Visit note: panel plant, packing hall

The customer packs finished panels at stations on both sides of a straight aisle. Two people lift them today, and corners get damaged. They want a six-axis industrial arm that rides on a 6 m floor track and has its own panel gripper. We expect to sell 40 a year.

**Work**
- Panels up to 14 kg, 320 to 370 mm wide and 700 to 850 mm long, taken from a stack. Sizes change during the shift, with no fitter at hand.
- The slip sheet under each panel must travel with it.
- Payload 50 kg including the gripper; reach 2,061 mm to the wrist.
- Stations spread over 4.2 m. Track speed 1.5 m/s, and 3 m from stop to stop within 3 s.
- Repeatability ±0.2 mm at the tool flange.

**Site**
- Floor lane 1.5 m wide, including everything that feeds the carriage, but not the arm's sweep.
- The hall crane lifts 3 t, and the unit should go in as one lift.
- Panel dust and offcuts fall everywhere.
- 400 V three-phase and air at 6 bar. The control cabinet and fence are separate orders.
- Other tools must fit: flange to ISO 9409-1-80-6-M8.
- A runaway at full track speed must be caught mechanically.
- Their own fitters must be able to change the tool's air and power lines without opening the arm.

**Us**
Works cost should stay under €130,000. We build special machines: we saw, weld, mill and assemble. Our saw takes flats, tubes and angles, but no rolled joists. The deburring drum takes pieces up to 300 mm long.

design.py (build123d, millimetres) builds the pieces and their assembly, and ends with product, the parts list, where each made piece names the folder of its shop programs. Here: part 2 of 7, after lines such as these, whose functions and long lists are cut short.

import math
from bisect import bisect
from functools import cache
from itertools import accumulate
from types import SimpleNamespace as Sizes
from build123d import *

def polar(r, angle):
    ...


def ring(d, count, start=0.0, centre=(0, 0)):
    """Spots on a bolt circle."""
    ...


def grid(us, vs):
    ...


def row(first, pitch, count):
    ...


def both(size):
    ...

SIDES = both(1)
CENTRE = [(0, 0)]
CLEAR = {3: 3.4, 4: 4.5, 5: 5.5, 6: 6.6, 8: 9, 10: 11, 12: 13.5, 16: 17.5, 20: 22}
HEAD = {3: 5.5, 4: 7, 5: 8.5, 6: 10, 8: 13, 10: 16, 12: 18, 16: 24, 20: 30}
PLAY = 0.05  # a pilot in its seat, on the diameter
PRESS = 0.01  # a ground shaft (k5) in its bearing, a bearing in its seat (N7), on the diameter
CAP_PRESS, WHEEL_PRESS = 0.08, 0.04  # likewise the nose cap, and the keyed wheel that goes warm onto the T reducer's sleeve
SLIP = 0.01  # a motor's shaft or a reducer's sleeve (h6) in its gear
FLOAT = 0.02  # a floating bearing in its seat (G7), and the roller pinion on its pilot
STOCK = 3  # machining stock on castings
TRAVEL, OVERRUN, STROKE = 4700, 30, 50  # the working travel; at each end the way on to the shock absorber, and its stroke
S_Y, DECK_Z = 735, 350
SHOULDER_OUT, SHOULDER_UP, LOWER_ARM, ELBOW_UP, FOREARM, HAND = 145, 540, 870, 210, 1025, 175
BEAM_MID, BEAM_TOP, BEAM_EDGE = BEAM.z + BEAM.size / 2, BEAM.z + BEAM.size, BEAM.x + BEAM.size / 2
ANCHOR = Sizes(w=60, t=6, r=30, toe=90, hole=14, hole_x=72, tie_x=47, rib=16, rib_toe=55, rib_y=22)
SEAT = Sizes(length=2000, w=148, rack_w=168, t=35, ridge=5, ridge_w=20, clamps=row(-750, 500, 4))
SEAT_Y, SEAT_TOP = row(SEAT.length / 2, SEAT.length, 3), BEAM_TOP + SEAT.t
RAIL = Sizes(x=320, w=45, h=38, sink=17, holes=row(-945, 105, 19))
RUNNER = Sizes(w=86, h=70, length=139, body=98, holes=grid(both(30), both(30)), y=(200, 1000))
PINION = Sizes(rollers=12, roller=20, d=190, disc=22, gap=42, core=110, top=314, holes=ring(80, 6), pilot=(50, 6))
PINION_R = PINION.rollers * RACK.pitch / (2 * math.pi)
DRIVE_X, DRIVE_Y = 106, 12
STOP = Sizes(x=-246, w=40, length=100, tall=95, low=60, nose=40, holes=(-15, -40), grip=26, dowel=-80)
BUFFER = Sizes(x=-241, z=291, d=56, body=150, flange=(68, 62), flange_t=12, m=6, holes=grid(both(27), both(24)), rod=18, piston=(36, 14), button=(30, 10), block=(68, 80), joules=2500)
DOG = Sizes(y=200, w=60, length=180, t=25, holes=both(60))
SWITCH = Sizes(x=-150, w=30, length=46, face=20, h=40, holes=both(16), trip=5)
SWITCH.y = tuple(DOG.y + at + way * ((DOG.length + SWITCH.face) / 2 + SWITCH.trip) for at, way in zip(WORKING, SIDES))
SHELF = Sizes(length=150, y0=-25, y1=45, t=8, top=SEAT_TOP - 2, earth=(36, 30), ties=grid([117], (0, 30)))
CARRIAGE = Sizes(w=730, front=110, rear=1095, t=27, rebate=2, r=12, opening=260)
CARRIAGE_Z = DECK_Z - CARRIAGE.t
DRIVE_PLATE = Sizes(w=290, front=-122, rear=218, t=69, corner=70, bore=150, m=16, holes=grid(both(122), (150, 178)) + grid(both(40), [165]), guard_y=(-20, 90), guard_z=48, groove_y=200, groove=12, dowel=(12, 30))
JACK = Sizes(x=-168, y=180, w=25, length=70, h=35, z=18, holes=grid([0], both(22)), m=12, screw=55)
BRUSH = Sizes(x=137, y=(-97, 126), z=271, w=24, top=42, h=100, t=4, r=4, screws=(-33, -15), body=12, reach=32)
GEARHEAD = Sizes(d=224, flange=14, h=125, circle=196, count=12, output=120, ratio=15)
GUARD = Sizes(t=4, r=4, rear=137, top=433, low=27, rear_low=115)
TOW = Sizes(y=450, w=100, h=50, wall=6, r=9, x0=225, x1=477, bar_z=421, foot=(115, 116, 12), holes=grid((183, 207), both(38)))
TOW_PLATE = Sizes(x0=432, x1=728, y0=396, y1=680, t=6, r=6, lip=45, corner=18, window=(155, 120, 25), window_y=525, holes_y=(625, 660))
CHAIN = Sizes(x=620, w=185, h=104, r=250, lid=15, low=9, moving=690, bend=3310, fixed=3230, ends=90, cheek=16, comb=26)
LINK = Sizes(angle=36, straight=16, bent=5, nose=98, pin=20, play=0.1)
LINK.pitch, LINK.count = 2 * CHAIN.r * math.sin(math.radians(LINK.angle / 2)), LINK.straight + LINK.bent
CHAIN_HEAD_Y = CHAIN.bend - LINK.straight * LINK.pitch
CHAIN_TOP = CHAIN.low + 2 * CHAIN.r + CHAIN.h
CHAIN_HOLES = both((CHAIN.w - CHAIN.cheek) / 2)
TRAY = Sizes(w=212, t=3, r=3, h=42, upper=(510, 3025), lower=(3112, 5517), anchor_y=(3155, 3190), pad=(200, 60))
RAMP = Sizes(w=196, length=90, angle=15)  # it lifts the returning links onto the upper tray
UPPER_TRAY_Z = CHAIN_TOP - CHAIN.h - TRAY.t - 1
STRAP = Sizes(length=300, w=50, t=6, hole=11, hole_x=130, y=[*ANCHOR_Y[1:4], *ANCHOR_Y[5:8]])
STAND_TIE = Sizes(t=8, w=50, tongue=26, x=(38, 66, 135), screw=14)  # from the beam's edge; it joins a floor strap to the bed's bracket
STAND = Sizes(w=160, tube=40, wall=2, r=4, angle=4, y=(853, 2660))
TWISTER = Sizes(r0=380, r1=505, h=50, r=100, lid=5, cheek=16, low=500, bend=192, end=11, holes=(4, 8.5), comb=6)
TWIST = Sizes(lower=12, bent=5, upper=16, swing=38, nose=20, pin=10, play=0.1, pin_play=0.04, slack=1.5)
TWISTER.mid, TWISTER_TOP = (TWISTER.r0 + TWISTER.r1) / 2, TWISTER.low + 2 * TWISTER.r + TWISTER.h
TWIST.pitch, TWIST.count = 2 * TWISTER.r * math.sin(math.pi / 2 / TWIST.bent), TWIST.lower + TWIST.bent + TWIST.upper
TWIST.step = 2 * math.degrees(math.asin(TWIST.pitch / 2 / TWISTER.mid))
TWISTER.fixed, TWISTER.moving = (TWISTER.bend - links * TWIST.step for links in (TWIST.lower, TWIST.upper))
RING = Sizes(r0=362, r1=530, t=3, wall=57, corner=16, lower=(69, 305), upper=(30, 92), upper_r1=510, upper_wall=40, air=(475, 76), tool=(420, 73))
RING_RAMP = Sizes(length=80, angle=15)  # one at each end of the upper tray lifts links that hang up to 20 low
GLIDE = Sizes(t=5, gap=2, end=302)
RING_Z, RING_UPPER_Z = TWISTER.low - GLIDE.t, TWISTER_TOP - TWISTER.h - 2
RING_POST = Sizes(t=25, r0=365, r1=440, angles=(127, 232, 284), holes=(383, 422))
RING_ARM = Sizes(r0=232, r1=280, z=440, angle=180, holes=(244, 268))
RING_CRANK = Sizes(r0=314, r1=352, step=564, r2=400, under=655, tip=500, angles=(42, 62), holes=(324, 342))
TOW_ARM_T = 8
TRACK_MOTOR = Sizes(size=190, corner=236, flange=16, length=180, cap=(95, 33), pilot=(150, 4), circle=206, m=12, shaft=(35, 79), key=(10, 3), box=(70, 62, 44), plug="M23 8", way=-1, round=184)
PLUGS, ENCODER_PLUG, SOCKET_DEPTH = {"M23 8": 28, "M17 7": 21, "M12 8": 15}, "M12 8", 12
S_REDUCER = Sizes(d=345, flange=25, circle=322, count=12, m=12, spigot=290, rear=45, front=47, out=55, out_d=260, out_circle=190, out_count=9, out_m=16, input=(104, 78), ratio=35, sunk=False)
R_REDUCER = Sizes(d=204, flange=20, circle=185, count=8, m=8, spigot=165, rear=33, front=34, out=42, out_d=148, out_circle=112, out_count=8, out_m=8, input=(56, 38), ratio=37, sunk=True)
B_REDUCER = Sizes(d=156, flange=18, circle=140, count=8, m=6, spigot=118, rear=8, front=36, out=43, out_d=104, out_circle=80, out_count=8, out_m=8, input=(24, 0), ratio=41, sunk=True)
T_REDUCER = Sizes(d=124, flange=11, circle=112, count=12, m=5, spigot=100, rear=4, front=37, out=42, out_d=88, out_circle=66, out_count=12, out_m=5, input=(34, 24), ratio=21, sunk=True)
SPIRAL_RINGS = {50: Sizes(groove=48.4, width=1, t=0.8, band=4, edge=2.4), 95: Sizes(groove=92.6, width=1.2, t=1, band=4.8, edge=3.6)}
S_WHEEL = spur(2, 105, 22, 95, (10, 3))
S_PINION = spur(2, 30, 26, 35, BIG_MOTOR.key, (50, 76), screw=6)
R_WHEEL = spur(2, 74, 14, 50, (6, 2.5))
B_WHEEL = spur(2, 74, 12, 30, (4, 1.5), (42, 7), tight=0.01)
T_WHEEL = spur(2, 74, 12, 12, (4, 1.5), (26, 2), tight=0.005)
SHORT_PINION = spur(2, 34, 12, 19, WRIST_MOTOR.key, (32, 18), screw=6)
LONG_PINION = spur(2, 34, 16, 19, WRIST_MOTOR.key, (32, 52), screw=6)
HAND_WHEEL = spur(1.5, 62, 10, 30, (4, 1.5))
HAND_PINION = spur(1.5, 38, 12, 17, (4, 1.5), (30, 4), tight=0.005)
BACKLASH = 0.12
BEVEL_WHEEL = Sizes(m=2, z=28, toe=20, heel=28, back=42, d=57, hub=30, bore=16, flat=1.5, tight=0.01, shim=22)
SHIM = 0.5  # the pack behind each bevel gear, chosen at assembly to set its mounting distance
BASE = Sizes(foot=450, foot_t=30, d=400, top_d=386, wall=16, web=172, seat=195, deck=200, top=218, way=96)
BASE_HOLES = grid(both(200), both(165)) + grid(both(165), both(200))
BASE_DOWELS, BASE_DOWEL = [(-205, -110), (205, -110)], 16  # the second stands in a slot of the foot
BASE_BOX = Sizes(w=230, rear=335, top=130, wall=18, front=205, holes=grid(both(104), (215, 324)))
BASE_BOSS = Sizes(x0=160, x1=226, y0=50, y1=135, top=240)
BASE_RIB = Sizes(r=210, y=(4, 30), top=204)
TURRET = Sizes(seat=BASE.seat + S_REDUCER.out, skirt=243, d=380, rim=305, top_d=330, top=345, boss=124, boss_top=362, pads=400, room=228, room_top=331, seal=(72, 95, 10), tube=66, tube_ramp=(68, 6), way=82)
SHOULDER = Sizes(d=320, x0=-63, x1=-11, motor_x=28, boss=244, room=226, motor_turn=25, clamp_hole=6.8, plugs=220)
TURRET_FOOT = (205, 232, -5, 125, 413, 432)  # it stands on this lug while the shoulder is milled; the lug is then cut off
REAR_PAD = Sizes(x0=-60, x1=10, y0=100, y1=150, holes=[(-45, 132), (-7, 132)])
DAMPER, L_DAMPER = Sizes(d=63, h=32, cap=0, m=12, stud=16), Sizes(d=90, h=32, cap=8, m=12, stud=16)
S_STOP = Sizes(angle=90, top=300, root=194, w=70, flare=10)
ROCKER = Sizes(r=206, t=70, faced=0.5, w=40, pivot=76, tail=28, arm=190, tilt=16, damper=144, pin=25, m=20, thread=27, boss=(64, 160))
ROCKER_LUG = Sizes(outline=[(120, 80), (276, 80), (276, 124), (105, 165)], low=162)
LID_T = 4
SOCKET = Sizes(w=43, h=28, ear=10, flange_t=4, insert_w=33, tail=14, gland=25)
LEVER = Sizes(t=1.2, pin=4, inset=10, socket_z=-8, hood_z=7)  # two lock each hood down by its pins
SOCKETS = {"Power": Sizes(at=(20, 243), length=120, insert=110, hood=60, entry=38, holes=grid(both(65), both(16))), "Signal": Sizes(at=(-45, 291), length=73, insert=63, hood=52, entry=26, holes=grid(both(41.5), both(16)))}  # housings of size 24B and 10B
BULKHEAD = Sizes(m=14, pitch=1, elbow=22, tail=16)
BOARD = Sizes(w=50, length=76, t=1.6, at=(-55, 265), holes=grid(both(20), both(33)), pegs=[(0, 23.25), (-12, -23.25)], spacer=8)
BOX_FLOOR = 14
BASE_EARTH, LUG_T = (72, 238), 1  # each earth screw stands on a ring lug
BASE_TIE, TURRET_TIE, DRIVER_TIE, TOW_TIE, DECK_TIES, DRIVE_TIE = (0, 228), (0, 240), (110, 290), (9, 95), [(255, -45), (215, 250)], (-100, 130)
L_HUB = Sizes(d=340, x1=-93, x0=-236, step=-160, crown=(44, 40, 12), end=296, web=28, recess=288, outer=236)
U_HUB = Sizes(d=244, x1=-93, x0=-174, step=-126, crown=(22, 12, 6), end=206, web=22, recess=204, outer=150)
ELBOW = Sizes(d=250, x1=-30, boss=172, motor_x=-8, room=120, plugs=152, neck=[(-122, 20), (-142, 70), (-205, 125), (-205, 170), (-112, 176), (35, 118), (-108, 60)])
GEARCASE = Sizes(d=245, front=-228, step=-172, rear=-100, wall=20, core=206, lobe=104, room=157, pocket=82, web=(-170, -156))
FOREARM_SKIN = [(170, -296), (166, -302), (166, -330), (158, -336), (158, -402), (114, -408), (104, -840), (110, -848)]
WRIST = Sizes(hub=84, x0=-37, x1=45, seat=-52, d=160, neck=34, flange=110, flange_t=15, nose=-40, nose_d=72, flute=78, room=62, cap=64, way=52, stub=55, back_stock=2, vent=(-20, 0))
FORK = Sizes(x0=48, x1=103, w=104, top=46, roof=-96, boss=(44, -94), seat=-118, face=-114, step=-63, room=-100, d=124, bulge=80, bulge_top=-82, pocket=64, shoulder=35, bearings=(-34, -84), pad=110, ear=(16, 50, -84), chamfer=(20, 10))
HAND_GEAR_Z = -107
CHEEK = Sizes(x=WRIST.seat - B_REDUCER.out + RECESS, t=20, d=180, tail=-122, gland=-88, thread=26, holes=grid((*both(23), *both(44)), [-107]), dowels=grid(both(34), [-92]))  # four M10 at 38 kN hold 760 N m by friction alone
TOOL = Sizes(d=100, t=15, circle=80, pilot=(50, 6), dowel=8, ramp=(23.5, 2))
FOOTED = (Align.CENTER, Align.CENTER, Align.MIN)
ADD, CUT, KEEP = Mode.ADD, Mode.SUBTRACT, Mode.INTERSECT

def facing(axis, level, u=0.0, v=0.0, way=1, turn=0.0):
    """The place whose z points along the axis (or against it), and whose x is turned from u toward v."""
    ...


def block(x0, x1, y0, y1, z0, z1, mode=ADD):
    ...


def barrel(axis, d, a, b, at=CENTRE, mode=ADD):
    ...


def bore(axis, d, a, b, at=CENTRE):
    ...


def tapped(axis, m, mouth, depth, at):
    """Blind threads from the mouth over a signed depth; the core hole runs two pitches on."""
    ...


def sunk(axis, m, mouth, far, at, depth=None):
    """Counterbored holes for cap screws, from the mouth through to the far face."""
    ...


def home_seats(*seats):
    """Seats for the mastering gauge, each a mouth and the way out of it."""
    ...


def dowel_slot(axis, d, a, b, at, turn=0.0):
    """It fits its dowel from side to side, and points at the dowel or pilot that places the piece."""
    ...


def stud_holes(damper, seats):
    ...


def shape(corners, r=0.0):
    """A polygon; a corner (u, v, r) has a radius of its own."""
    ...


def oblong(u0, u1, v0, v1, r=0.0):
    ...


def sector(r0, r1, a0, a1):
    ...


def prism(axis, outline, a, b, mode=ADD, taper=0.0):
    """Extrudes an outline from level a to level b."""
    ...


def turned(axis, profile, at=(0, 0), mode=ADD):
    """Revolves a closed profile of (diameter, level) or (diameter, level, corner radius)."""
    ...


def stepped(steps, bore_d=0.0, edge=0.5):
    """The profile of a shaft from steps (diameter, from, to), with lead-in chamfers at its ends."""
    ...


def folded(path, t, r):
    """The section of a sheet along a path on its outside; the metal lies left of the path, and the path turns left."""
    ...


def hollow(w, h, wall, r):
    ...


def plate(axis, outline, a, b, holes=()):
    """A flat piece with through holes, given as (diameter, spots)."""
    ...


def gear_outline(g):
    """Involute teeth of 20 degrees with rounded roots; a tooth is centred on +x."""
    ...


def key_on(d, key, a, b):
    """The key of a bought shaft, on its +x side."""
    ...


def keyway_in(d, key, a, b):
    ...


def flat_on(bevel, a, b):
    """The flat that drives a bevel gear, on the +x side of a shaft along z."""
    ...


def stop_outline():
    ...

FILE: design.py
def make_stop_block():
    """Its striking face is y = 0."""
    with BuildPart() as part:
        prism("X", stop_outline(), *both(STOP.w / 2))
        sunk("Z", 12, STOP.low, 0, grid([0], STOP.holes), STOP.low - STOP.grip)
        bore("Z", BASE_DOWEL, 0, 22, [(0, STOP.dowel)])
    return part.part


SHELF_X = SEAT.w - BEAM_EDGE
SHELF_HOLES = grid([SWITCH.x - SHELF_X], SWITCH.holes)


def make_switch_shelf():
    return plate("Z", oblong(0, SHELF.length, SHELF.y0, SHELF.y1), -SHELF.t, 0, [(5, SHELF_HOLES), (6, [SHELF.earth, *SHELF.ties])])


def make_limit_switch():
    with BuildPart() as part:
        Box(SWITCH.w, SWITCH.length, 8, align=FOOTED)
        Box(SWITCH.w, SWITCH.face, SWITCH.h, align=FOOTED)
        bore("Z", CLEAR[5], 0, 8, grid([0], SWITCH.holes))
    return part.part


# ======== Carriage, from the S axis
RUNNERS = grid(both(RAIL.x), RUNNER.y)
RUNNER_HOLES = [(x + u, y + v - S_Y) for x, y in RUNNERS for u, v in RUNNER.holes]
DRIVE_HOLES = [(DRIVE_X + u, DRIVE_Y + v - S_Y) for u, v in DRIVE_PLATE.holes]
TOW_HOLES = [(x, TOW.y + v - S_Y) for x, v in TOW.holes]
DRIVE_DOWELS = [(DRIVE_X + u, DRIVE_Y + DRIVE_PLATE.groove_y - S_Y) for u in both(80)]
DRIVE_GROOVE = [DRIVE_PLATE.groove_y + v for v in both((DRIVE_PLATE.dowel[0] + FLOAT) / 2)]
JACK_HOLES = [(DRIVE_X + JACK.x + u, DRIVE_Y + JACK.y + v - S_Y) for u, v in JACK.holes]
REBATE_X = (RUNNER.w / 2 - RAIL.x + 0.5, RAIL.x - RUNNER.w / 2)
DOG_HOLES = [(SWITCH.x, DOG.y + v - S_Y) for v in DOG.holes]
RING_HOLES = [polar(r, a) for a in RING_POST.angles for r in RING_POST.holes] + [polar(r, RING_ARM.angle) for r in RING_ARM.holes] + [polar(r, a) for a in RING_CRANK.angles for r in RING_CRANK.holes]


def carriage_outline():
    return oblong(*both(CARRIAGE.w / 2), CARRIAGE.front - S_Y, CARRIAGE.rear - S_Y, CARRIAGE.r)


def make_carriage_plate():
    c = CARRIAGE
    with BuildPart() as part:
        add(plate("Z", carriage_outline(), -c.t, 0, [(c.opening, CENTRE), (CLEAR[12], RUNNER_HOLES), (20, BASE_HOLES), (BASE_DOWEL, BASE_DOWELS), (DRIVE_PLATE.m, DRIVE_HOLES), (DRIVE_PLATE.dowel[0], DRIVE_DOWELS),
                                                     (10, TOW_HOLES + JACK_HOLES), (8, DOG_HOLES), (6, DECK_TIES)]))
        sunk("Z", 8, -c.t, 0, RING_HOLES)
        tapped("Z", 5, -c.t, 12, grid([BRUSH.x + u for u in BRUSH.screws], [BRUSH.y[1] - S_Y]))
        for x, side in zip(REBATE_X, SIDES):
            block(x, side * c.w, *both(c.rear), -c.t, c.rebate - c.t, CUT)
    return part.part


def make_buffer_block():
    """It is welded under the carriage; the absorber's flange bears on its face z = 0."""
    w, length = BUFFER.block
    with BuildPart() as part:
        block(*both(w / 2), SEAT_TOP + 5 - BUFFER.z, CARRIAGE_Z - BUFFER.z, -length, 0)
        bore("Z", BUFFER.d + 1, -length, 0)
        tapped("Z", BUFFER.m, 0, -15, BUFFER.holes)
    return part.part


def make_buffer():
    """A hydraulic shock absorber with a flange."""
    b, (piston, length) = BUFFER, BUFFER.piston
    with BuildPart() as part:
        add(plate("Z", oblong(*both(b.flange[0] / 2), *both(b.flange[1] / 2), 4), 0, b.flange_t, [(CLEAR[b.m], b.holes)]))
        turned("Z", stepped([(b.d, -b.body, 0)], edge=1))
        bore("Z", b.rod + PLAY, -b.flange_t, b.flange_t)
        bore("Z", piston + PLAY, -b.flange_t - STROKE - length - 2, -b.flange_t)
    return part.part


def make_buffer_plunger():
    """Pushed home, its button lies on the flange; the absorber's own spring brings it out again."""
    b, (piston, length), (button, thick) = BUFFER, BUFFER.piston, BUFFER.button
    inner = -b.flange_t - STROKE
    with BuildPart() as part:
        turned("Z", stepped([(piston, inner - length, inner), (b.rod, inner, b.flange_t), (button, b.flange_t, b.flange_t + thick)], edge=1))
    return part.part


def make_jack_block():
    with BuildPart() as part:
        add(plate("Z", oblong(*both(JACK.w / 2), *both(JACK.length / 2)), 0, JACK.h, [(CLEAR[10], JACK.holes)]))
        bore("X", JACK.m, *both(JACK.w), [(0, JACK.z)])
    return part.part


def make_brush_arm():
    """The two plates that it hangs under differ in height by one pitch of its three brush holes."""
    b = BRUSH
    with BuildPart() as part:
        prism("Y", folded([(0, -b.h), (0, 0), (-b.top, 0)], b.t, b.r), *both(b.w / 2))
        bore("Z", CLEAR[5], -b.t, 0, grid(b.screws, [0]))
        bore("X", CLEAR[4], -b.t, 0, grid([0], row(b.z - DECK_Z - CARRIAGE.t / 2, CARRIAGE.t, 3)))
    return part.part


BRUSH_HOLES = grid([0], both(CARRIAGE.t / 2))


def make_rack_brush():
    """Its bristles are drawn as far as the teeth's tips; they are 20 longer, and bend through the gaps."""
    b = BRUSH
    with BuildPart() as part:
        block(0, b.body, *both(10), *both(19))
        block(b.body, b.reach, *both(7), *both(15.5))
        bore("X", 4, 0, 9, BRUSH_HOLES)
    return part.part


def make_switch_dog():
    with BuildPart() as part:
        block(*both(DOG.w / 2), *both(DOG.length / 2), -DOG.t, 0)
        sunk("Z", 8, -DOG.t, 0, grid([0], DOG.holes))
    return part.part


GEARHEAD_HOLES = ring(GEARHEAD.circle, GEARHEAD.count)
GUARD_HOLES = grid(DRIVE_PLATE.guard_y, [DRIVE_PLATE.guard_z])


def drive_plate_outline():
    p, x = DRIVE_PLATE, DRIVE_PLATE.w / 2
    return shape([(-x, p.rear), (-x, p.front + p.corner), (p.corner - x, p.front), (x - p.corner, p.front), (x, p.front + p.corner), (x, p.rear)])


def make_drive_plate():
    p, x = DRIVE_PLATE, DRIVE_PLATE.w / 2
    with BuildPart() as part:
        add(plate("Z", drive_plate_outline(), 0, p.t, [(p.bore, CENTRE), (CLEAR[p.m], p.holes)]))
        block(-x, x, *DRIVE_GROOVE, 0, p.groove, CUT)
        tapped("Z", 10, p.t, -24, GEARHEAD_HOLES)
        tapped("Z", 6, p.t, -11, [DRIVE_TIE])
        tapped("Z", 5, 0, 12, grid([BRUSH.x - DRIVE_X + u for u in BRUSH.screws], [BRUSH.y[0] - DRIVE_Y]))
        for side in SIDES:
            tapped("X", 5, side * x, -side * 12, GUARD_HOLES)
    return part.part


GEARHEAD_DROP = DECK_Z + DRIVE_PLATE.t - PINION.top


def make_gearhead_case():
    """Planetary reducer of the travel drive; z = 0 is its seat on the drive plate."""
    g = GEARHEAD
    with BuildPart() as part:
        turned("Z", [(g.output + PLAY, -50), (DRIVE_PLATE.bore - PLAY, -50), (DRIVE_PLATE.bore - PLAY, 0), (g.d, 0), (g.d, 38), (g.d - 4, 40), (g.d, 42), (g.d, g.h),
                     (TRACK_MOTOR.pilot[0] + PLAY, g.h), (TRACK_MOTOR.pilot[0] + PLAY, g.h - 8), (60 + PLAY, g.h - 8), (60 + PLAY, 90), (80, 90), (80, 70), (60 + PLAY, 70), (60 + PLAY, 30.1),
                     (150, 30.1), (150, 4.9), (g.output + PLAY, 4.9)])
        bore("Z", CLEAR[10], 0, g.flange, GEARHEAD_HOLES)
        bore("Z", 20, g.flange, g.h, GEARHEAD_HOLES)
        bore("Z", 26, g.flange, g.h, ring(g.d - 8, g.count))
        bore("Z", TRACK_MOTOR.m, g.h - 26, g.h, ring(TRACK_MOTOR.circle, 4, 45))
    return part.part


def make_gearhead_output():
    with BuildPart() as part:
        turned("Z", stepped([(PINION.pilot[0] - FLOAT, -GEARHEAD_DROP - PINION.pilot[1], -GEARHEAD_DROP), (GEARHEAD.output, -GEARHEAD_DROP, 5), (149, 5, 30)]))
        bore("Z", 60.1, 10, 30)
        bore("Z", 12, -GEARHEAD_DROP, 32 - GEARHEAD_DROP, PINION.holes)
    return part.part


def make_gearhead_input():
    d, key = TRACK_MOTOR.shaft[0], TRACK_MOTOR.key
    with BuildPart() as part:
        turned("Z", stepped([(60, 12, 70.1), (79, 70.1, 89.9), (60, 89.9, 112)], d))
        keyway_in(d, key, 12, 112)
    return part.part


def make_roller_pinion():
    """z = 0 is its top; a roller lies on +x."""
    p = PINION
    low = -2 * p.disc - p.gap
    with BuildPart() as part:
        turned("Z", stepped([(p.d, low, low + p.disc), (p.core, low + p.disc, -p.disc), (p.d, -p.disc, 0)], edge=1.5))
        barrel("Z", p.roller, low + p.disc, -p.disc, ring(2 * PINION_R, p.rollers))
        sunk("Z", 12, low, 0, p.holes, 14)
        bore("Z", p.pilot[0], -p.pilot[1] - 1, 0)
    return part.part


def make_drive_guard():
    """One sheet: a roof with four walls folded down, open at the corners."""
    g, x = GUARD, DRIVE_PLATE.w / 2 + GUARD.t
    front, rear, edge = DRIVE_PLATE.front - g.t - 1, g.rear, g.r + g.t
    with BuildPart() as part:
        prism("Y", folded([(x, g.low), (x, g.top), (-x, g.top), (-x, g.low)], g.t, g.r), front + edge, rear - edge)
        prism("X", folded([(rear, g.rear_low), (rear, g.top), (front, g.top), (front, g.low)], g.t, g.r), *both(x - edge))
        bore("X", CLEAR[5], *both(x), GUARD_HOLES)
    return part.part


# ======== Tow arm of the straight chain
TOW_POST_Z = DECK_Z + TOW.foot[2]
TOW_TUBES = {"post": TOW.bar_z - TOW_POST_Z, "bar": TOW.x1 - TOW.x0, "upright": CHAIN_TOP - TOW.bar_z - TOW.h}


def tow_tube(name):
    return plate("Z", hollow(TOW.h, TOW.w, TOW.wall, TOW.r), 0, TOW_TUBES[name])


def make_tow_post():
    return tow_tube("post")


def make_tow_bar():
    return tow_tube("bar")


def make_tow_upright():
    with BuildPart() as part:
        add(tow_tube("upright"))
        bore("Y", 6, 0, TOW.w, [TOW_TIE])
    return part.part


def make_tow_foot():
    length, w, t = TOW.foot
    x1 = TOW.x0 + TOW.h + 5
    return plate("Z", oblong(x1 - length, x1, *both(w / 2), 6), 0, t, [(CLEAR[10], TOW.holes)])


TOW_PLATE_PATH = [(TOW_PLATE.y1, TOW_PLATE.t), (TOW_PLATE.y0 - 2 * TOW_PLATE.t, TOW_PLATE.t), (TOW_PLATE.y0 - 2 * TOW_PLATE.t, TOW_PLATE.t - TOW_PLATE.lip)]
TOW_PLATE_HOLES = grid([CHAIN.x + u for u in CHAIN_HOLES], TOW_PLATE.holes_y)


def make_tow_plate():
    p, (w, length, r) = TOW_PLATE, TOW_PLATE.window
    with BuildPart() as part:
        prism("X", folded(TOW_PLATE_PATH, p.t, p.r), p.x0, p.x1)
        prism("Z", oblong(CHAIN.x - w / 2, CHAIN.x + w / 2, p.window_y - length / 2, p.window_y + length / 2, r), 0, p.t, CUT)
        bore("Z", CLEAR[8], 0, p.t, TOW_PLATE_HOLES)
        prism("Y", shape([(p.x1 - p.corner, p.t - p.lip), (p.x1, p.t - p.lip), (p.x1, p.t - p.lip + p.corner)]), p.y0 - 2 * p.t, p.y0, CUT)
    return part.part


# ======== Chains: covered polyamide carriers
LINK_LAP = (CHAIN.w - CHAIN.cheek) / 2
ANCHOR_HOLES = grid(CHAIN_HOLES, TRAY.anchor_y)


def chain_body(start, pin):
    """Cheeks and lids from y = start to a round nose, whose pins stand in recesses."""
    c, k = CHAIN, LINK
    block(*both(c.w / 2), start, pin, *both(c.h / 2))
    barrel("X", k.nose, *both(c.w / 2), [(pin, 0)])
    for side in SIDES:
        bore("X", k.nose + 2 * k.play, side * (LINK_LAP - k.play), side * c.w / 2, [(pin, 0)])
    barrel("X", k.pin, *both(c.w / 2 - k.play), [(pin, 0)])
    block(*both(c.w / 2 - c.cheek), start - c.h, pin + c.h, *both(c.h / 2 - c.lid), CUT)
    block(*both(c.w / 2 - c.cheek), pin, pin + c.h, -c.h, 0, CUT)


def chain_end(mouth, z):
    """An end bracket: two cheeks, and the comb to whose teeth the cables are tied."""
    c = CHAIN
    for side in SIDES:
        block(side * (c.w / 2 - c.cheek), side * c.w / 2, mouth - c.ends, mouth, z - c.h / 2, z + c.h / 2)
    block(*both(c.w / 2), mouth - 25, mouth - 10, z - c.comb - 10, z - c.comb)
    for x in row(-55, 55, 3):
        block(x - 10, x + 10, mouth - 65, mouth - 25, z - c.comb - 10, z - c.comb)


def make_chain_head():
    """The moving end; z = 0 is the height of the pins."""
    c = CHAIN
    with BuildPart() as part:
        chain_body(c.moving, CHAIN_HEAD_Y)
        chain_end(c.moving, 0)
        bore("Z", 8, c.h / 2 - 20, c.h / 2, grid(CHAIN_HOLES, TOW_PLATE.holes_y))
    return part.part


def make_chain_link():
    """Its ears snap over the pins of the link before. Shoulders stop it when straight, and when bent toward -z."""
    c, k = CHAIN, LINK
    with BuildPart() as part:
        chain_body(k.play / 2, k.pitch)
        prism("X", shape([(0, 0), (0, -c.h), polar(c.h, k.angle + k.play - 90)]), *both(c.w), CUT)
        barrel("X", k.nose, *both(c.w / 2))
        bore("X", k.nose + 2 * k.play, *both(LINK_LAP + k.play))
        bore("X", k.pin + k.play, *both(c.w))
    return part.part


def make_chain_anchor():
    """The fixed end; the last link's pins rise and fall in its slots as the links roll over."""
    c, k = CHAIN, LINK
    with BuildPart() as part:
        for side in SIDES:
            block(side * (c.w / 2 - c.cheek), side * c.w / 2, c.fixed, c.bend - c.h / 2 - 2, 0, c.h)
            prism("X", oblong(c.fixed, c.bend + 22, c.h / 2 - 16, c.h / 2 + 41, 4), side * (LINK_LAP + k.play), side * c.w / 2)
        prism("X", oblong(*[c.bend + v for v in both(k.pin / 2 + 1.2)], (c.h - k.pin) / 2, c.h / 2 + 36, k.pin / 2 - 1), *both(c.w), CUT)
        chain_end(c.fixed, c.h / 2)
        sunk("Z", 6, c.h, 0, ANCHOR_HOLES, c.h - 8)
    return part.part


# The twister chain's pieces are drawn as they lie in its lower run, from the S axis at the height of the bend's middle.
# All pins point at this origin, so the same links lie flat in both runs and roll through the bend.
TWIST_LOW, TWIST_HIGH = (z - TWISTER.r for z in both(TWISTER.h / 2))
TWIST_GAP = math.degrees(TWIST.play / TWISTER.r0)
TWISTER_CHEEKS = ((TWISTER.r0, 1), (TWISTER.r1, -1))


def on_pin(angle):
    """z runs out along the pin, x along the chain."""
    return Rot(0, 0, angle) * Plane((0, 0, 0), x_dir=(0, 1, 0), z_dir=(TWISTER.mid, 0, -TWISTER.r)).location


def knuckle(angle, d, a, b, mode=ADD):
    """A round on the pin, from a to b inside each cheek's outer face."""
    slant = math.hypot(1, TWISTER.r / TWISTER.mid)
    with Locations(*[on_pin(angle) * Pos(0, 0, slant * (r + way * (a + b) / 2)) for r, way in TWISTER_CHEEKS]):
        Cylinder(d / 2, slant * (b - a), mode=mode)


def twister_nose(angle):
    k, lap = TWIST, TWISTER.cheek / 2
    knuckle(angle, k.nose + 2 * k.play, -lap, lap + k.play, CUT)
    knuckle(angle, k.nose, lap + k.play, 2 * lap)
    knuckle(angle, k.pin - k.pin_play, 0, 2 * lap)


def twister_ears(play, slack=0.0):
    k, lap = TWIST, TWISTER.cheek / 2
    extrude(shape([(0, 0), (0, 2 * TWISTER.h), polar(2 * TWISTER.h, 90 - k.swing)]).moved(on_pin(0)), amount=2 * TWISTER.r1, mode=CUT)
    knuckle(0, k.nose + 2 * (k.play - play), 0, lap - k.play)
    knuckle(0, k.nose + 2 * play, lap - k.play, 3 * lap, CUT)
    knuckle(0, k.pin + 2 * slack, -lap, lap, CUT)


def twister_holes(way):
    return [polar(r + inward * TWISTER.cheek / 2, way * angle) for r, inward in TWISTER_CHEEKS for angle in TWISTER.holes]


def twister_end(way, gap):
    """An open-work bracket: two cheeks with threads, and the comb to which the lines are tied."""
    c, span = TWISTER, lambda *angles: sorted(way * angle for angle in angles)
    for r, inward in TWISTER_CHEEKS:
        prism("Z", sector(*sorted((r, r + inward * c.cheek)), *span(gap, c.end)), TWIST_LOW, TWIST_HIGH)
    prism("Z", sector(c.r0 + 1, c.r1 - 1, *span(c.comb - 3, c.end)), TWIST_LOW + 11, TWIST_LOW + 19)
    for r in (c.mid - 36, c.mid - 16, c.mid + 4, c.mid + 24):
        prism("Z", sector(r, r + 12, *span(c.comb - 1.5, c.comb + 1.5)), TWIST_LOW + 11, TWIST_LOW + 19, CUT)
    bore("Z", 6, TWIST_LOW, TWIST_LOW + 14, twister_holes(way))


def make_twister_link():
    """Two cheeks and the inner cover. Its ears snap over the pins of the link before, and shoulders stop it in the bend. Those on the cheeks' other edge butt when it lies flat,
    so the upper run carries itself: over its longest free arc, 146 degrees, 12 N m load the pins with 5 MPa, and their play lets it hang 5 low."""
    c = TWISTER
    with BuildPart() as part:
        prism("Z", sector(c.r0, c.r1, 0, TWIST.step), TWIST_LOW, TWIST_HIGH)
        prism("Z", sector(c.r0 + c.cheek, c.r1 - c.cheek, -1, TWIST.step + 1), TWIST_LOW, TWIST_HIGH - c.lid, CUT)
        twister_ears(TWIST.play)
        twister_nose(TWIST.step)
    return part.part


def make_twister_lid():
    """It is clipped between the cheeks once the lines are in, and carries no load."""
    c = TWISTER
    with BuildPart() as part:
        prism("Z", sector(c.r0 + c.cheek, c.r1 - c.cheek, TWIST_GAP, TWIST.step - TWIST_GAP), TWIST_LOW, TWIST_LOW + c.lid)
        for angle in (0, TWIST.step):
            knuckle(angle, TWIST.nose + 2 * TWIST.play, c.cheek / 2, c.cheek + TWIST.play, CUT)
    return part.part


def make_twister_anchor():
    with BuildPart() as part:
        twister_end(-1, TWIST_GAP)
        twister_nose(0)
    return part.part


def make_twister_head():
    """The last link's pins have slack in its ears, for the rise and fall of the links in the bend."""
    with BuildPart() as part:
        twister_end(1, TWIST_GAP * TWIST.slack / TWIST.play)
        twister_ears(TWIST.slack, TWIST.slack)
    return part.part


def twister_pins(bend):
    """The pins' middles from the anchor on, with one more at each end, when the bend stands at that angle."""
    c, half = TWISTER, math.pi * TWISTER.r

    def spot(s):
        if 0 < s < half:
            return Vector(c.mid, c.r * math.sin(s / c.r), -c.r * math.cos(s / c.r)).rotate(Axis.Z, bend)
        return Vector(*polar(c.mid, bend + math.degrees(min(s, half - s) / c.mid)), math.copysign(c.r, s - half / 2))

    ways = [math.radians(c.fixed - TWIST.step - bend) * c.mid]
    for _ in range(TWIST.count + 2):
        s = ways[-1] + TWIST.pitch
        for _ in range(6):
            s += TWIST.pitch - (spot(s) - spot(ways[-1])).length
        ways.append(s)
    return [spot(s) for s in ways]


def twister_pins_for(turn):
    """The same when the turret has towed the head so far."""
    bend, goal = TWISTER.bend + turn / 2, twister_pins(TWISTER.bend)[-2].rotate(Axis.Z, turn)
    for _ in range(4):
        bend += math.degrees(twister_pins(bend)[-2].cross(goal).Z / TWISTER.mid ** 2) / 2
    return twister_pins(bend)


def twister_bends(pins):
    """How far each link is turned out of the flat about its first pin."""
    turns = [math.degrees(math.atan2(a.cross(b).cross(b.cross(c)).dot(b.normalized()), a.cross(b).dot(b.cross(c)))) for a, b, c in zip(pins, pins[1:], pins[2:])]
    return [turn - turns[0] for turn in turns[:-1]]


# ======== Chain stand and trays
TRAY_PATH = [(-TRAY.w / 2, TRAY.h), (-TRAY.w / 2, 0), (TRAY.w / 2, 0), (TRAY.w / 2, TRAY.h)]
LEG_Z, LEG_TOP = STRAP.t + STAND.tube, UPPER_TRAY_Z - STAND.tube


def make_upper_tray():
    return plate("Y", folded(TRAY_PATH, TRAY.t, TRAY.r), *TRAY.upper)


def make_tray_ramp():
    return plate("Z", oblong(*both(RAMP.w / 2), 0, RAMP.length), 0, TRAY.t)


def make_lower_tray():
    with BuildPart() as part:
        prism("Y", folded(TRAY_PATH, TRAY.t, TRAY.r), *TRAY.lower)
        bore("Z", 6, 0, TRAY.t, ANCHOR_HOLES)
    return part.part


def make_anchor_pad():
    """It doubles the tray under the anchor's screws"""
    (w, length), y = TRAY.pad, sum(TRAY.anchor_y) / 2
    return plate("Z", oblong(*both(w / 2), y - length / 2, y + length / 2), 0, STRAP.t, [(6, ANCHOR_HOLES)])


def make_floor_strap():
    return plate("Z", oblong(*both(STRAP.length / 2), *both(STRAP.w / 2), 12), 0, STRAP.t, [(STRAP.hole, grid(both(STRAP.hole_x), [0]))])


def make_stand_tie():
    """It is welded on a floor strap, and its tongue is screwed down between the ribs of the bed's bracket. The floor's anchors pass through it."""
    s, (x0, x1, x2) = STAND_TIE, STAND_TIE.x
    u, v = s.tongue / 2, s.w / 2
    outline = shape([(x0, -u), (x1, -u), (x1, -v), (x2, -v), (x2, v), (x1, v), (x1, u), (x0, u)])
    return plate("Z", outline, 0, s.t, [(CLEAR[6], [(ANCHOR.tie_x, 0)]), (ANCHOR.hole, [(ANCHOR.hole_x, 0)]), (STRAP.hole, [(CHAIN.x - STRAP.hole_x - BEAM_EDGE, 0)])])


def make_stand_leg():
    return plate("Z", hollow(STAND.tube, STAND.tube, STAND.wall, STAND.r), 0, LEG_TOP - LEG_Z)


def make_stand_sill():
    return plate("X", hollow(STAND.tube, STAND.tube, STAND.wall, STAND.r), *both(STAND.w / 2))


STAND_RAIL = STAND.y[1] - STAND.y[0] - STAND.tube


def make_stand_rail():
    w, t = STAND.tube, STAND.angle
    return plate("Y", shape([(0, 0), (w, 0), (w, t), (t, t), (t, w), (0, w)]), *both(STAND_RAIL / 2))


# ======== Ring trays, from the S axis
def swung(spots, angle):
    return [tuple(Vector(*spot).rotate(Axis.Z, angle))[:2] for spot in spots]


TWISTER_ANCHOR_HOLES, TWISTER_HEAD_HOLES = swung(twister_holes(-1), TWISTER.fixed), swung(twister_holes(-1), TWISTER.moving)
GLIDE_HOLES, RING_BULKHEADS = [polar(r, GLIDE.end) for r in (TWISTER.r0, TWISTER.r1)], [polar(*RING.air), polar(*RING.tool)]


def make_ring_floor():
    return plate("Z", sector(RING.r0 - RING.t, RING.r1, *RING.lower), -RING.t, 0, [(CLEAR[6], TWISTER_ANCHOR_HOLES), (5, GLIDE_HOLES), (BULKHEAD.m, RING_BULKHEADS)])


def make_glide_strip():
    """The lower run lies on it."""
    outline = sector(RING.r0 + GLIDE.gap, RING.r1 - RING.t - GLIDE.gap, TWISTER.fixed - TWISTER.end, RING.lower[1])
    return plate("Z", outline, 0, GLIDE.t, [(CLEAR[6], TWISTER_ANCHOR_HOLES), (CLEAR[5], GLIDE_HOLES)])


RING_WALLS = {"outer": (RING.r1 - RING.t, RING.lower, RING.wall), "inner": (RING.r0 - RING.t, RING.lower, RING.wall), "upper": (RING.r0 - RING.t, RING.upper, RING.upper_wall)}


def ring_wall(name):
    r, angles, h = RING_WALLS[name]
    return plate("Z", sector(r, r + RING.t, *angles), 0, h)


def make_ring_outer_wall():
    """The corner at its open end is cut off."""
    c, h = RING.corner, RING.wall
    with BuildPart() as part:
        add(ring_wall("outer"))
        add(Rot(0, 0, RING.lower[1]) * plate("X", shape([(-2 * c, h + c), (c, h - 2 * c), (c, h + c)]), RING.r1 - 2 * RING.t, RING.r1 + RING.t), mode=CUT)
    return part.part


def make_ring_inner_wall():
    return ring_wall("inner")


def make_ring_upper_wall():
    return ring_wall("upper")


def make_ring_upper_floor():
    return plate("Z", sector(RING.r0 - RING.t, RING.upper_r1, *RING.upper), -RING.t, 0)


RING_RAMP_W = RING.upper_r1 - RING.r0


def make_ring_ramp():
    return plate("Z", oblong(*both(RING_RAMP_W / 2), 0, RING_RAMP.length), -RING.t, 0)


def ring_bracket(corners, holes):
    """An upright plate along a radius, screwed on from under the carriage."""
    with BuildPart() as part:
        prism("Y", shape([(r, z - DECK_Z, *more) for r, z, *more in corners]), *both(RING_POST.t / 2))
        tapped("Z", 8, 0, 20, grid(holes, [0]))
    return part.part


RING_UNDER = RING_Z - RING.t


def make_ring_post():
    p = RING_POST
    return ring_bracket([(p.r0, DECK_Z), (p.r1, DECK_Z), (p.r1, RING_UNDER), (p.r0, RING_UNDER)], p.holes)


def make_ring_arm():
    p, tip = RING_ARM, RING.r1 - 10
    return ring_bracket([(p.r0, DECK_Z), (p.r1, DECK_Z), (p.r1, p.z, 12), (tip, p.z), (tip, RING_UNDER), (p.r0, RING_UNDER)], p.holes)


def make_ring_crank():
    p, top = RING_CRANK, RING_UPPER_Z - RING.t
    return ring_bracket([(p.r0, DECK_Z), (p.r1, DECK_Z), (p.r1, p.step - 50, 12), (p.r2, p.step - 50), (p.r2, p.under, 12), (p.tip, p.under), (p.tip, top), (p.r1 + 6, top), (p.r1 + 6, p.step, 12), (p.r0, p.step)], p.holes)


def make_rear_driver():
    """The twister chain's head is screwed under its tip."""
    first, last, near, far = TWISTER.moving - TWISTER.end, TWISTER.moving - 1, TWISTER.r0 - 10, TWISTER.r1 + 10
    corners = [(REAR_PAD.x0, 114), (REAR_PAD.x1, 114), (REAR_PAD.x1, 200, 30), (*polar(near - 20, first), 30), polar(far, first), polar(far, last), (*polar(near, last), 12), (REAR_PAD.x0, 290, 30)]
    return plate("Z", shape(corners, 6), 0, TOW_ARM_T, [(CLEAR[8], REAR_PAD.holes), (CLEAR[6], TWISTER_HEAD_HOLES), (6, [TURRET_TIE, DRIVER_TIE])])


# ======== Servo motors, bought with brake and encoder
def motor_screws(motor, turn=0.0, centre=(0, 0)):
    return ring(motor.circle, 4, 45 + turn, centre)


def motor_rooms(motor):
    """Levels at which rotor and brake lie."""
    return 0.12 * motor.length + 6, 0.66 * motor.length, 0.7 * motor.length, 0.9 * motor.length


def motor_sockets(motor):
    """The mouths of the power and the encoder socket, which lie along the motor on its terminal box."""
    length, w, h = motor.box
    mouth = motor.length - 8 - length / 2 + motor.way * (length / 2 + SOCKET_DEPTH)
    x = motor.size / 2 + h - PLUGS[motor.plug] / 2 - 1
    return {motor.plug: (x, (PLUGS[motor.plug] - w) / 2 + 1, mouth), ENCODER_PLUG: (x, (w - PLUGS[ENCODER_PLUG]) / 2 - 2, mouth)}


def make_motor_stator(motor):
    """Frame with windings and end shields; the terminal box is on +x."""
    (d, _), (cap_d, cap_h), (low, high, brake_low, brake_high) = motor.shaft, motor.cap, motor_rooms(motor)
    square, rotor = oblong(*both(motor.size / 2), *both(motor.size / 2)), 0.5 * motor.size
    with BuildPart() as part:
        if hasattr(motor, "round"):
            prism("Z", square, 0, motor.flange)
            turned("Z", stepped([(motor.round, 0, 86), (motor.round - 2, 86, 88), (motor.round, 88, motor.length)], edge=5))
        else:
            prism("Z", square, 0, motor.length)
            bore("Z", 1.3 * HEAD[motor.m], motor.flange, motor.length, motor_screws(motor))
            bore("Z", 2.2 * HEAD[motor.m], motor.flange, motor.length, ring(motor.corner - 4, 4, 45))
            for seam in (2 * motor.flange, motor.length - 7):  # of the end shields
                prism("Z", hollow(motor.size + 2, motor.size + 2, 2, 3), seam, seam + 1.5, CUT)
        barrel("Z", motor.corner, -1, motor.length + 1, mode=KEEP)
        neck = motor.length + 0.35 * cap_h
        turned("Z", [(0, motor.length), (0.85 * cap_d, motor.length), (0.85 * cap_d, neck), (cap_d, neck), (cap_d, motor.length + cap_h, 6), (0, motor.length + cap_h)])
        barrel("Z", motor.pilot[0] - PLAY, -motor.pilot[1], 0)
        length, w, h = motor.box
        prism("X", oblong(*both(w / 2), motor.length - 8 - length, motor.length - 8, 3), motor.size / 2 - 12, motor.size / 2 + h)
        for plug, (x, y, mouth) in motor_sockets(motor).items():
            barrel("Z", PLUGS[plug] - 2, mouth, mouth - motor.way * (SOCKET_DEPTH + 3), [(x, y)])
            bore("Z", PLUGS[plug] - 5, mouth, mouth - motor.way * SOCKET_DEPTH, [(x, y)])
            barrel("Z", PLUGS[plug] - 8, mouth, mouth - motor.way * SOCKET_DEPTH, [(x, y)])
        bore("Z", CLEAR[motor.m], 0, motor.flange, motor_screws(motor))
        bore("Z", d + 0.1, -motor.pilot[1], motor.length + 2)
        bore("Z", rotor + 2, low - 0.05, high + 0.05)
        bore("Z", 0.7 * motor.size, brake_low, brake_high)
        bore("Z", 0.7 * cap_d, motor.length - 4, motor.length + cap_h - 4)
    return part.part


def make_motor_rotor(motor, *dimples):
    (d, reach), (low, high, _, _) = motor.shaft, motor_rooms(motor)
    with BuildPart() as part:
        turned("Z", stepped([(d - SLIP, -reach, low), (0.5 * motor.size, low, high), (d, high, motor.length - 6)]))
        key_on(d, motor.key, 2 - reach, -motor.pilot[1] - 8)
        for dimple in dimples:
            with Locations(dimple):
                Cylinder(3.1, d / 2, align=FOOTED, mode=CUT)
    return part.part


def make_motor_brake(motor):
    return plate("Z", disc(0.7 * motor.size), *motor_rooms(motor)[2:], [(motor.shaft[0] + 1, CENTRE)])


def make_motor_encoder(motor):
    return plate("Z", disc(0.7 * motor.cap[0]), motor.length - 4, motor.length + motor.cap[1] - 4)


def disc(d):
    with BuildSketch() as sketch:
        Circle(d / 2)
    return sketch.sketch


# ======== Cycloidal reducers, bought with their main bearings and output seal
def cord(r):
    """That of the O-ring round its spigot."""
    return 1.5 if r is T_REDUCER else 2.4


def case_screws(r, centre=(0, 0)):
    """The T reducer leaves out the screw that would stand in its pinion's room."""
    return ring(r.circle, r.count, 0, centre)[1:] if r is T_REDUCER else ring(r.circle, r.count, 180 / r.count, centre)


def output_screws(r, centre=(0, 0)):
    """Those of the T reducer stand between the tool flange's own holes."""
    return ring(r.out_circle, r.out_count, 180 / r.out_count if r is T_REDUCER else 0, centre)


def output_depth(r):
    return 1.5 * r.out_m + 4


def make_reducer_case(r):
    inner = r.out_d + 0.1
    with BuildPart() as part:
        turned("Z", [(inner, -r.rear), (r.spigot - 2, -r.rear), (r.spigot - PLAY, 1 - r.rear), (r.spigot - PLAY, 0), (r.d, 0), (r.d, r.flange - 1), (r.d - 2, r.flange), (r.spigot - 2, r.flange), (r.spigot - 2, r.front), (inner, r.front),
                     (inner, r.flange + 0.05), (inner + 6, r.flange + 0.05), (inner + 6, 3.95), (inner, 3.95)])
        if r.sunk:
            sunk("Z", r.m, r.flange, 0, case_screws(r))
        else:
            bore("Z", CLEAR[r.m], 0, r.flange, case_screws(r))
        groove, depth = r.spigot + round(2.7 * cord(r), 1), 0.8 * cord(r)
        turned("Z", [(r.spigot - PLAY, 0), (groove, 0), (groove, depth), (r.spigot - PLAY, depth)], mode=CUT)
    return part.part

def make_reducer_carrier(r):
    d, way = r.input
    with BuildPart() as part:
        turned("Z", stepped([(r.out_d, 2 - r.rear, 4), (r.out_d + 5, 4, r.flange), (r.out_d, r.flange, r.out)]))
        turned("Z", stepped([(d + 0.1, -r.rear, 3.95), (d + 6, 3.95, r.flange + 0.05), (d + 0.1, r.flange + 0.05, r.out - 10)], edge=0.2), mode=CUT)
        if r is S_REDUCER:
            (tip, ramp), end = TURRET.tube_ramp, TURRET.seat - TURRET.boss_top  # the ramp opens the seal's lip
            turned("Z", [(0, end), (tip, end), (TURRET.seal[0], end + ramp), (TURRET.seal[0], r.out), (0, r.out)])
            bore("Z", TURRET.tube, end, r.out)
        if r is R_REDUCER:
            bore("Z", way, 0, r.out)
        if r in (B_REDUCER, T_REDUCER):
            bore("Z", d + 0.1, 0, r.out)  # the input's end lies open, and stands on an anvil while its gear is pressed on
        if r is R_REDUCER:
            sunk("Z", r.out_m, 2 - r.rear, r.out, output_screws(r))
        else:
            bore("Z", r.out_m, r.out - output_depth(r), r.out, output_screws(r))
    return part.part


def input_steps(r, start):
    return [(r.input[0], start, 4), (r.input[0] + 5, 4, r.flange), (r.input[0], r.flange, r.out - 12)]


def make_input_gear(r, motor, motor_z):
    """It takes the motor's keyed shaft."""
    with BuildPart() as part:
        turned("Z", stepped(input_steps(r, motor_z + 11)))
        bore("Z", motor.shaft[0], motor_z, motor_z + motor.shaft[1] + 2)
        keyway_in(motor.shaft[0], motor.key, motor_z, motor_z + motor.shaft[1])
    return part.part


def make_input_sleeve(r, wheel, shoulder):
    """A hollow input with a keyed seat for its spur wheel. Where it has a groove for a spiral ring, the wheel slides on by hand."""
    end = shoulder - wheel.face
    steps = [(wheel.bore + WHEEL_PRESS, end, shoulder)]
    if clip := SPIRAL_RINGS.get(wheel.bore):
        d = wheel.bore - SLIP
        steps = [(d, end - clip.width - clip.edge, end - clip.width), (clip.groove, end - clip.width, end), (d, end, shoulder)]
    with BuildPart() as part:
        turned("Z", stepped([*steps, *input_steps(r, shoulder)]))
        key_on(wheel.bore, wheel.key, end + 1, shoulder)
        bore("Z", r.input[1], steps[0][1], r.out)
    return part.part


def make_bevel_input():
    shoulder, tip = WRIST.seat + BEVEL_WHEEL.back, WRIST.seat + BEVEL_WHEEL.toe + 1
    with BuildPart() as part:
        turned("Z", stepped([(BEVEL_WHEEL.bore + PRESS, tip, shoulder), *input_steps(B_REDUCER, shoulder)]))
        flat_on(BEVEL_WHEEL, tip, shoulder)
    return part.part


def bevel_gap(b):
    """The gap at +x: that of the involute gear on the back cone, drawn in toward the apex."""
    r, angle, cone = b.heel * math.sqrt(2), math.radians(20), Plane((b.heel, 0, b.heel), x_dir=(1, 0, -1), z_dir=(1, 0, 1))
    base, root, tip = r * math.cos(angle), r - 1.25 * b.m, r + 1.3 * b.m
    involute = lambda radius: math.tan(a := math.acos(min(1, base / radius))) - a
    half = lambda radius: math.degrees((math.pi * b.m + 2 * BACKLASH) / (4 * r) - involute(r) + involute(radius))
    start = max(base, root + 0.2 * b.m)

    def section(share):
        at = lambda radius, turn: cone.from_local_coords(Vector(*polar(radius, turn)) - Vector(r, 0)) * share
        left, right = ([at(q, side * half(q)) for q in (start, r, tip)] for side in SIDES)
        floor = [at(root, side * half(start)) for side in SIDES]
        return Wire([Edge.make_three_point_arc(*left), Edge.make_line(left[2], right[2]), Edge.make_three_point_arc(*right[::-1]), Edge.make_line(right[0], floor[1]), Edge.make_line(floor[1], floor[0]), Edge.make_line(floor[0], left[0])])

    return Solid.make_loft([section(0.9 * b.toe / b.heel), section(1.1)], ruled=True)


def make_bevel(b):
    """A bought bevel gear with its apex at the origin and a tooth on +x; its bore has a flat."""
    up, down, toe, back = b.m / math.sqrt(2), 1.4 * b.m / math.sqrt(2), b.toe / b.heel, b.back - SHIM
    tip, root = (2 * (b.heel + up), b.heel - up), (2 * (b.heel - down), b.heel + down)
    with BuildPart() as part:
        turned("Z", [(0, toe * root[1]), (toe * root[0], toe * root[1]), (toe * tip[0], toe * tip[1]), tip, (root[0] - 2, root[1] + 1), (b.hub, root[1] + 1), (b.hub, back), (0, back)])
        barrel("Z", b.d, 0, back, mode=KEEP)
        with PolarLocations(0, b.z, 180 / b.z):
            add(bevel_gap(b), mode=CUT)
        with BuildSketch() as hole:
            Circle((b.bore - b.tight) / 2)
            add(oblong(b.bore / 2 - b.flat, b.bore, *both(b.bore)), mode=CUT)
        prism("Z", hole.sketch, b.toe, back, CUT)
    return part.part


def gear_length(g):
    return g.face + (g.hub[1] if g.hub else 0)


@cache
def gear_teeth(m, z):
    return gear_outline(Sizes(m=m, z=z))


def make_gear(g):
    """Teeth from z = 0, the hub behind them; keyway on +x, set screw on +y."""
    with BuildPart() as part:
        prism("Z", gear_teeth(g.m, g.z), 0, g.face)
        if g.hub:
            barrel("Z", g.hub[0], g.face, gear_length(g))
        bore("Z", g.bore - g.tight, 0, gear_length(g))
        if g.screw:
            bore("Y", g.screw, 0, g.hub[0], [(0, g.screw_z)])
        keyway_in(g.bore, g.key, 0, gear_length(g))
    return part.part


def make_s_wheel():
    return make_gear(S_WHEEL)


def make_s_pinion():
    return make_gear(S_PINION)


def make_r_wheel():
    return make_gear(R_WHEEL)


def make_b_wheel():
    return make_gear(B_WHEEL)


def make_t_wheel():
    return make_gear(T_WHEEL)


def make_short_pinion():
    return make_gear(SHORT_PINION)


def make_long_pinion():
    return make_gear(LONG_PINION)


def make_hand_wheel():
    return make_gear(HAND_WHEEL)


def make_hand_pinion():
    return make_gear(HAND_PINION)


# ======== Base
ROCKER_TURN = Rot(0, 0, S_STOP.angle + 180)
ROCKER_MID = ROCKER.r + ROCKER.t / 2
LEANS = {side: ROCKER_TURN * Pos(ROCKER_MID, 0, ROCKER.pivot) * Rot(-side * ROCKER.tilt, 0, 0) for side in SIDES}
S_DAMPERS = [lean * facing("Y", side * (ROCKER.w / 2 + DAMPER.h), 0, ROCKER.damper, -side) for side, lean in LEANS.items()]
HOME_Y = 116
HOMES = {  # the mouth of each mastering seat, and the way out of it
    "Base": [((BASE_BOSS.x1 - 8.5, HOME_Y, BASE_BOSS.top - 15), (1, 0, 0))],
    "Turret": [((TURRET_FOOT[1], HOME_Y, TURRET.seat + 45), (1, 0, 0)), ((SHOULDER.x1 - 16, SHOULDER.d / 2 - SHOULDER_OUT, SHOULDER_UP), (0, 1, 0))],
    "Lower arm": [((L_HUB.x1 - 17, L_HUB.d / 2, 0), (0, 1, 0)), ((U_HUB.x1 - 17, U_HUB.d / 2, LOWER_ARM), (0, 1, 0))],
    "Casing": [((ELBOW.x1 - 17, ELBOW.d / 2, 0), (0, 1, 0)), ((0, GEARCASE.front + 13, ELBOW_UP + GEARCASE.d / 2), (0, 0, 1))],
    "Forearm": [((0, FOREARM_SKIN[1][1] - 14, FOREARM_SKIN[1][0] / 2), (0, 0, 1))],
    "Wrist body": [(((WRIST.seat + WRIST.x0) / 2 - 1, 0, WRIST.d / 2), (0, 0, 1))],
    "Fork cheek": [((CHEEK.x - CHEEK.t / 2, 0, CHEEK.d / 2), (0, 0, 1))],
    "Fork": [((*polar(FORK.d / 2, 285), HAND_GEAR_Z), (*polar(1, 285), 0))],
    "Tool flange": [((*polar(TOOL.d / 2, 285), TOOL.t / 2), (*polar(1, 285), 0))],
}


@cache
def base_outside():
    b, box = BASE, BASE_BOX
    with BuildPart() as part:
        prism("Z", oblong(*both(b.foot / 2), *both(b.foot / 2), 22), -STOCK, b.foot_t, taper=2)
        turned("Z", [(0, 0), (b.d + 30, 0), (b.d + 26, b.foot_t + 1), (b.d, b.foot_t + 14, 16), (b.top_d, b.top, 4), (0, b.top)])
        prism("Z", oblong(*both(box.w / 2 + 4), 100, box.rear + 4, 18), -STOCK, box.top + STOCK, taper=1.5)
        prism("Z", oblong(BASE_BOSS.x0, BASE_BOSS.x1 - 4, BASE_BOSS.y0, BASE_BOSS.y1, 12), 10, BASE_BOSS.top, taper=1.2)
        prism("Z", oblong(BASE_BOSS.x0, BASE_RIB.r, *BASE_RIB.y, 5), 10, BASE_RIB.top)
        for side, seat in zip(SIDES, S_DAMPERS):
            with BuildPart(mode=Mode.PRIVATE) as lug:
                prism("Z", ROCKER_TURN * shape([(u, side * v) for u, v in ROCKER_LUG.outline], 6), ROCKER_LUG.low, BASE_BOSS.top)
                split(bisect_by=Plane(seat), keep=Keep.BOTTOM)
            add(lug.part)
    return part.part


@cache
def base_core():
    """The room under the web, the way through it, the room above it and the connector box."""
    b, box, inner = BASE, BASE_BOX, BASE.top_d - 2 * BASE.wall
    with BuildPart() as part:
        turned("Z", [(0, -STOCK - 1), (inner - 24, -STOCK - 1), (inner - 24, b.foot_t - 6), (inner + 10, b.foot_t + 14), (inner + 2, b.web, 14), (b.way, b.web), (b.way, b.deck), (inner, b.deck, 6), (inner, BASE_BOSS.top + 1), (0, BASE_BOSS.top + 1)])
        prism("Y", oblong(*both(box.w / 2 - box.wall - 4), BOX_FLOOR, box.top - 22, 12), 100, box.rear - box.wall - 4)
        prism("Z", oblong(*both(box.w / 2 - box.wall - 4), box.front + 12, box.rear - box.wall - 4, 12), 60, box.top + STOCK + 1)
    return part.part


@cache
def base_casting():
    with BuildPart() as part:
        add(base_outside())
        add(base_core(), mode=CUT)
        d, inner = ROCKER.boss
        with Locations(ROCKER_TURN * facing("X", inner, 0, ROCKER.pivot)):
            Cylinder(d / 2, ROCKER.r - inner, align=FOOTED)
    return part.part


BOARD_HOLES = [(BOARD.at[0] + u, BOARD.at[1] + v) for u, v in BOARD.holes]
SOCKET_HOLES = [(s.at[0] + u, s.at[1] + v) for s in SOCKETS.values() for u, v in s.holes]
BASE_LID_FACE = (*both(BASE_BOX.w / 2 + 10), BASE_BOX.front - 2, BASE_BOX.rear + 10)


def make_base():
    with BuildPart() as part:
        add(base_casting())
        block(*both(BASE.foot), *both(BASE.foot), -2 * STOCK, 0, CUT)
        block(*BASE_LID_FACE, BASE_BOX.top, BASE_BOX.top + 2 * STOCK, CUT)
        bore("Z", S_REDUCER.out_d + PLAY, BASE.seat, BASE.deck + 1)
        bore("Z", CLEAR[S_REDUCER.out_m], BASE.web, BASE.seat, output_screws(S_REDUCER))
        bore("Z", CLEAR[20], 0, BASE.foot_t + 2, BASE_HOLES)
        bore("Z", BASE_DOWEL, 0, BASE.foot_t + 2, BASE_DOWELS[:1])
        dowel_slot("Z", BASE_DOWEL, 0, BASE.foot_t + 2, BASE_DOWELS[1])
        tapped("Z", 6, BASE_BOX.top, -14, BASE_BOX.holes)
        bore("Z", 6, 0, BOX_FLOOR, [BASE_TIE, BASE_EARTH])
        tapped("Z", 3, BOX_FLOOR, -8, BOARD_HOLES)
        with Locations(ROCKER_TURN * facing("X", ROCKER.r, 0, ROCKER.pivot)):
            Hole(ROCKER.m / 2, ROCKER.r - ROCKER.boss[1])
        stud_holes(DAMPER, S_DAMPERS)
        home_seats(*HOMES["Base"])
    return part.part


def make_stop_rocker():
    """Its pivot is the x axis. The side under the screw's head is faced, which leaves 0.75 of end play."""
    r = ROCKER
    return plate("X", oblong(*both(r.w / 2), -r.tail, r.arm), -r.t / 2, r.t / 2 - r.faced, [(r.pin, CENTRE)])


def make_base_lid():
    box = BASE_BOX
    with BuildPart() as part:
        add(plate("Z", oblong(*both(box.w / 2), box.front, box.rear, 12), 0, LID_T, [(CLEAR[6], box.holes), (4, SOCKET_HOLES)]))
        for s in SOCKETS.values():
            prism("Z", Pos(*s.at) * oblong(*both(s.insert / 2 + 1), *both(SOCKET.insert_w / 2 + 1), 2), 0, LID_T, CUT)
    return part.part


def lever_pins(size, z):
    barrel("Y", LEVER.pin, *both(SOCKET.w / 2 + 2), grid(both(size.length / 2 - LEVER.inset), [z]))


def make_locking_lever():
    """From the end of the socket's top; it is pushed on, and springs tight on the pins"""
    v, y = LEVER, SOCKET.w / 2 + LEVER.t
    with BuildPart() as part:
        prism("Z", folded([(-v.inset - 6, -y), (1 + v.t, -y), (1 + v.t, y), (-v.inset - 6, y)], v.t, 1), v.socket_z - 6, v.hood_z + 5)
        block(-3, 5, *both(y), 0, v.hood_z + 5, CUT)
        for z in (v.socket_z, v.hood_z):
            prism("Y", oblong(-30, v.pin / 2 - v.inset, z - v.pin / 2, z + v.pin / 2), *both(y), CUT)
    return part.part


def make_panel_socket(size):
    """Bulkhead housing with its insert; z = 0 is the lid's top."""
    s, half = SOCKET, size.length / 2
    with BuildPart() as part:
        add(plate("Z", oblong(*both(half + s.ear), *both(s.w / 2), 4), 0, s.flange_t, [(CLEAR[4], size.holes)]))
        prism("Z", oblong(*both(half), *both(s.w / 2), 4), 0, s.h)
        lever_pins(size, s.h + LEVER.socket_z)
        prism("Z", oblong(*both(half - 3), *both(s.w / 2 - 3), 2), s.h - SOCKET_DEPTH, s.h, CUT)
        prism("Z", oblong(*both(size.insert / 2), *both(s.insert_w / 2), 2), -s.tail, s.h)
    return part.part


def hood_entry(size):
    return (size.length / 2 + SOCKET.gland, 0, size.hood - size.entry / 2 - 4)
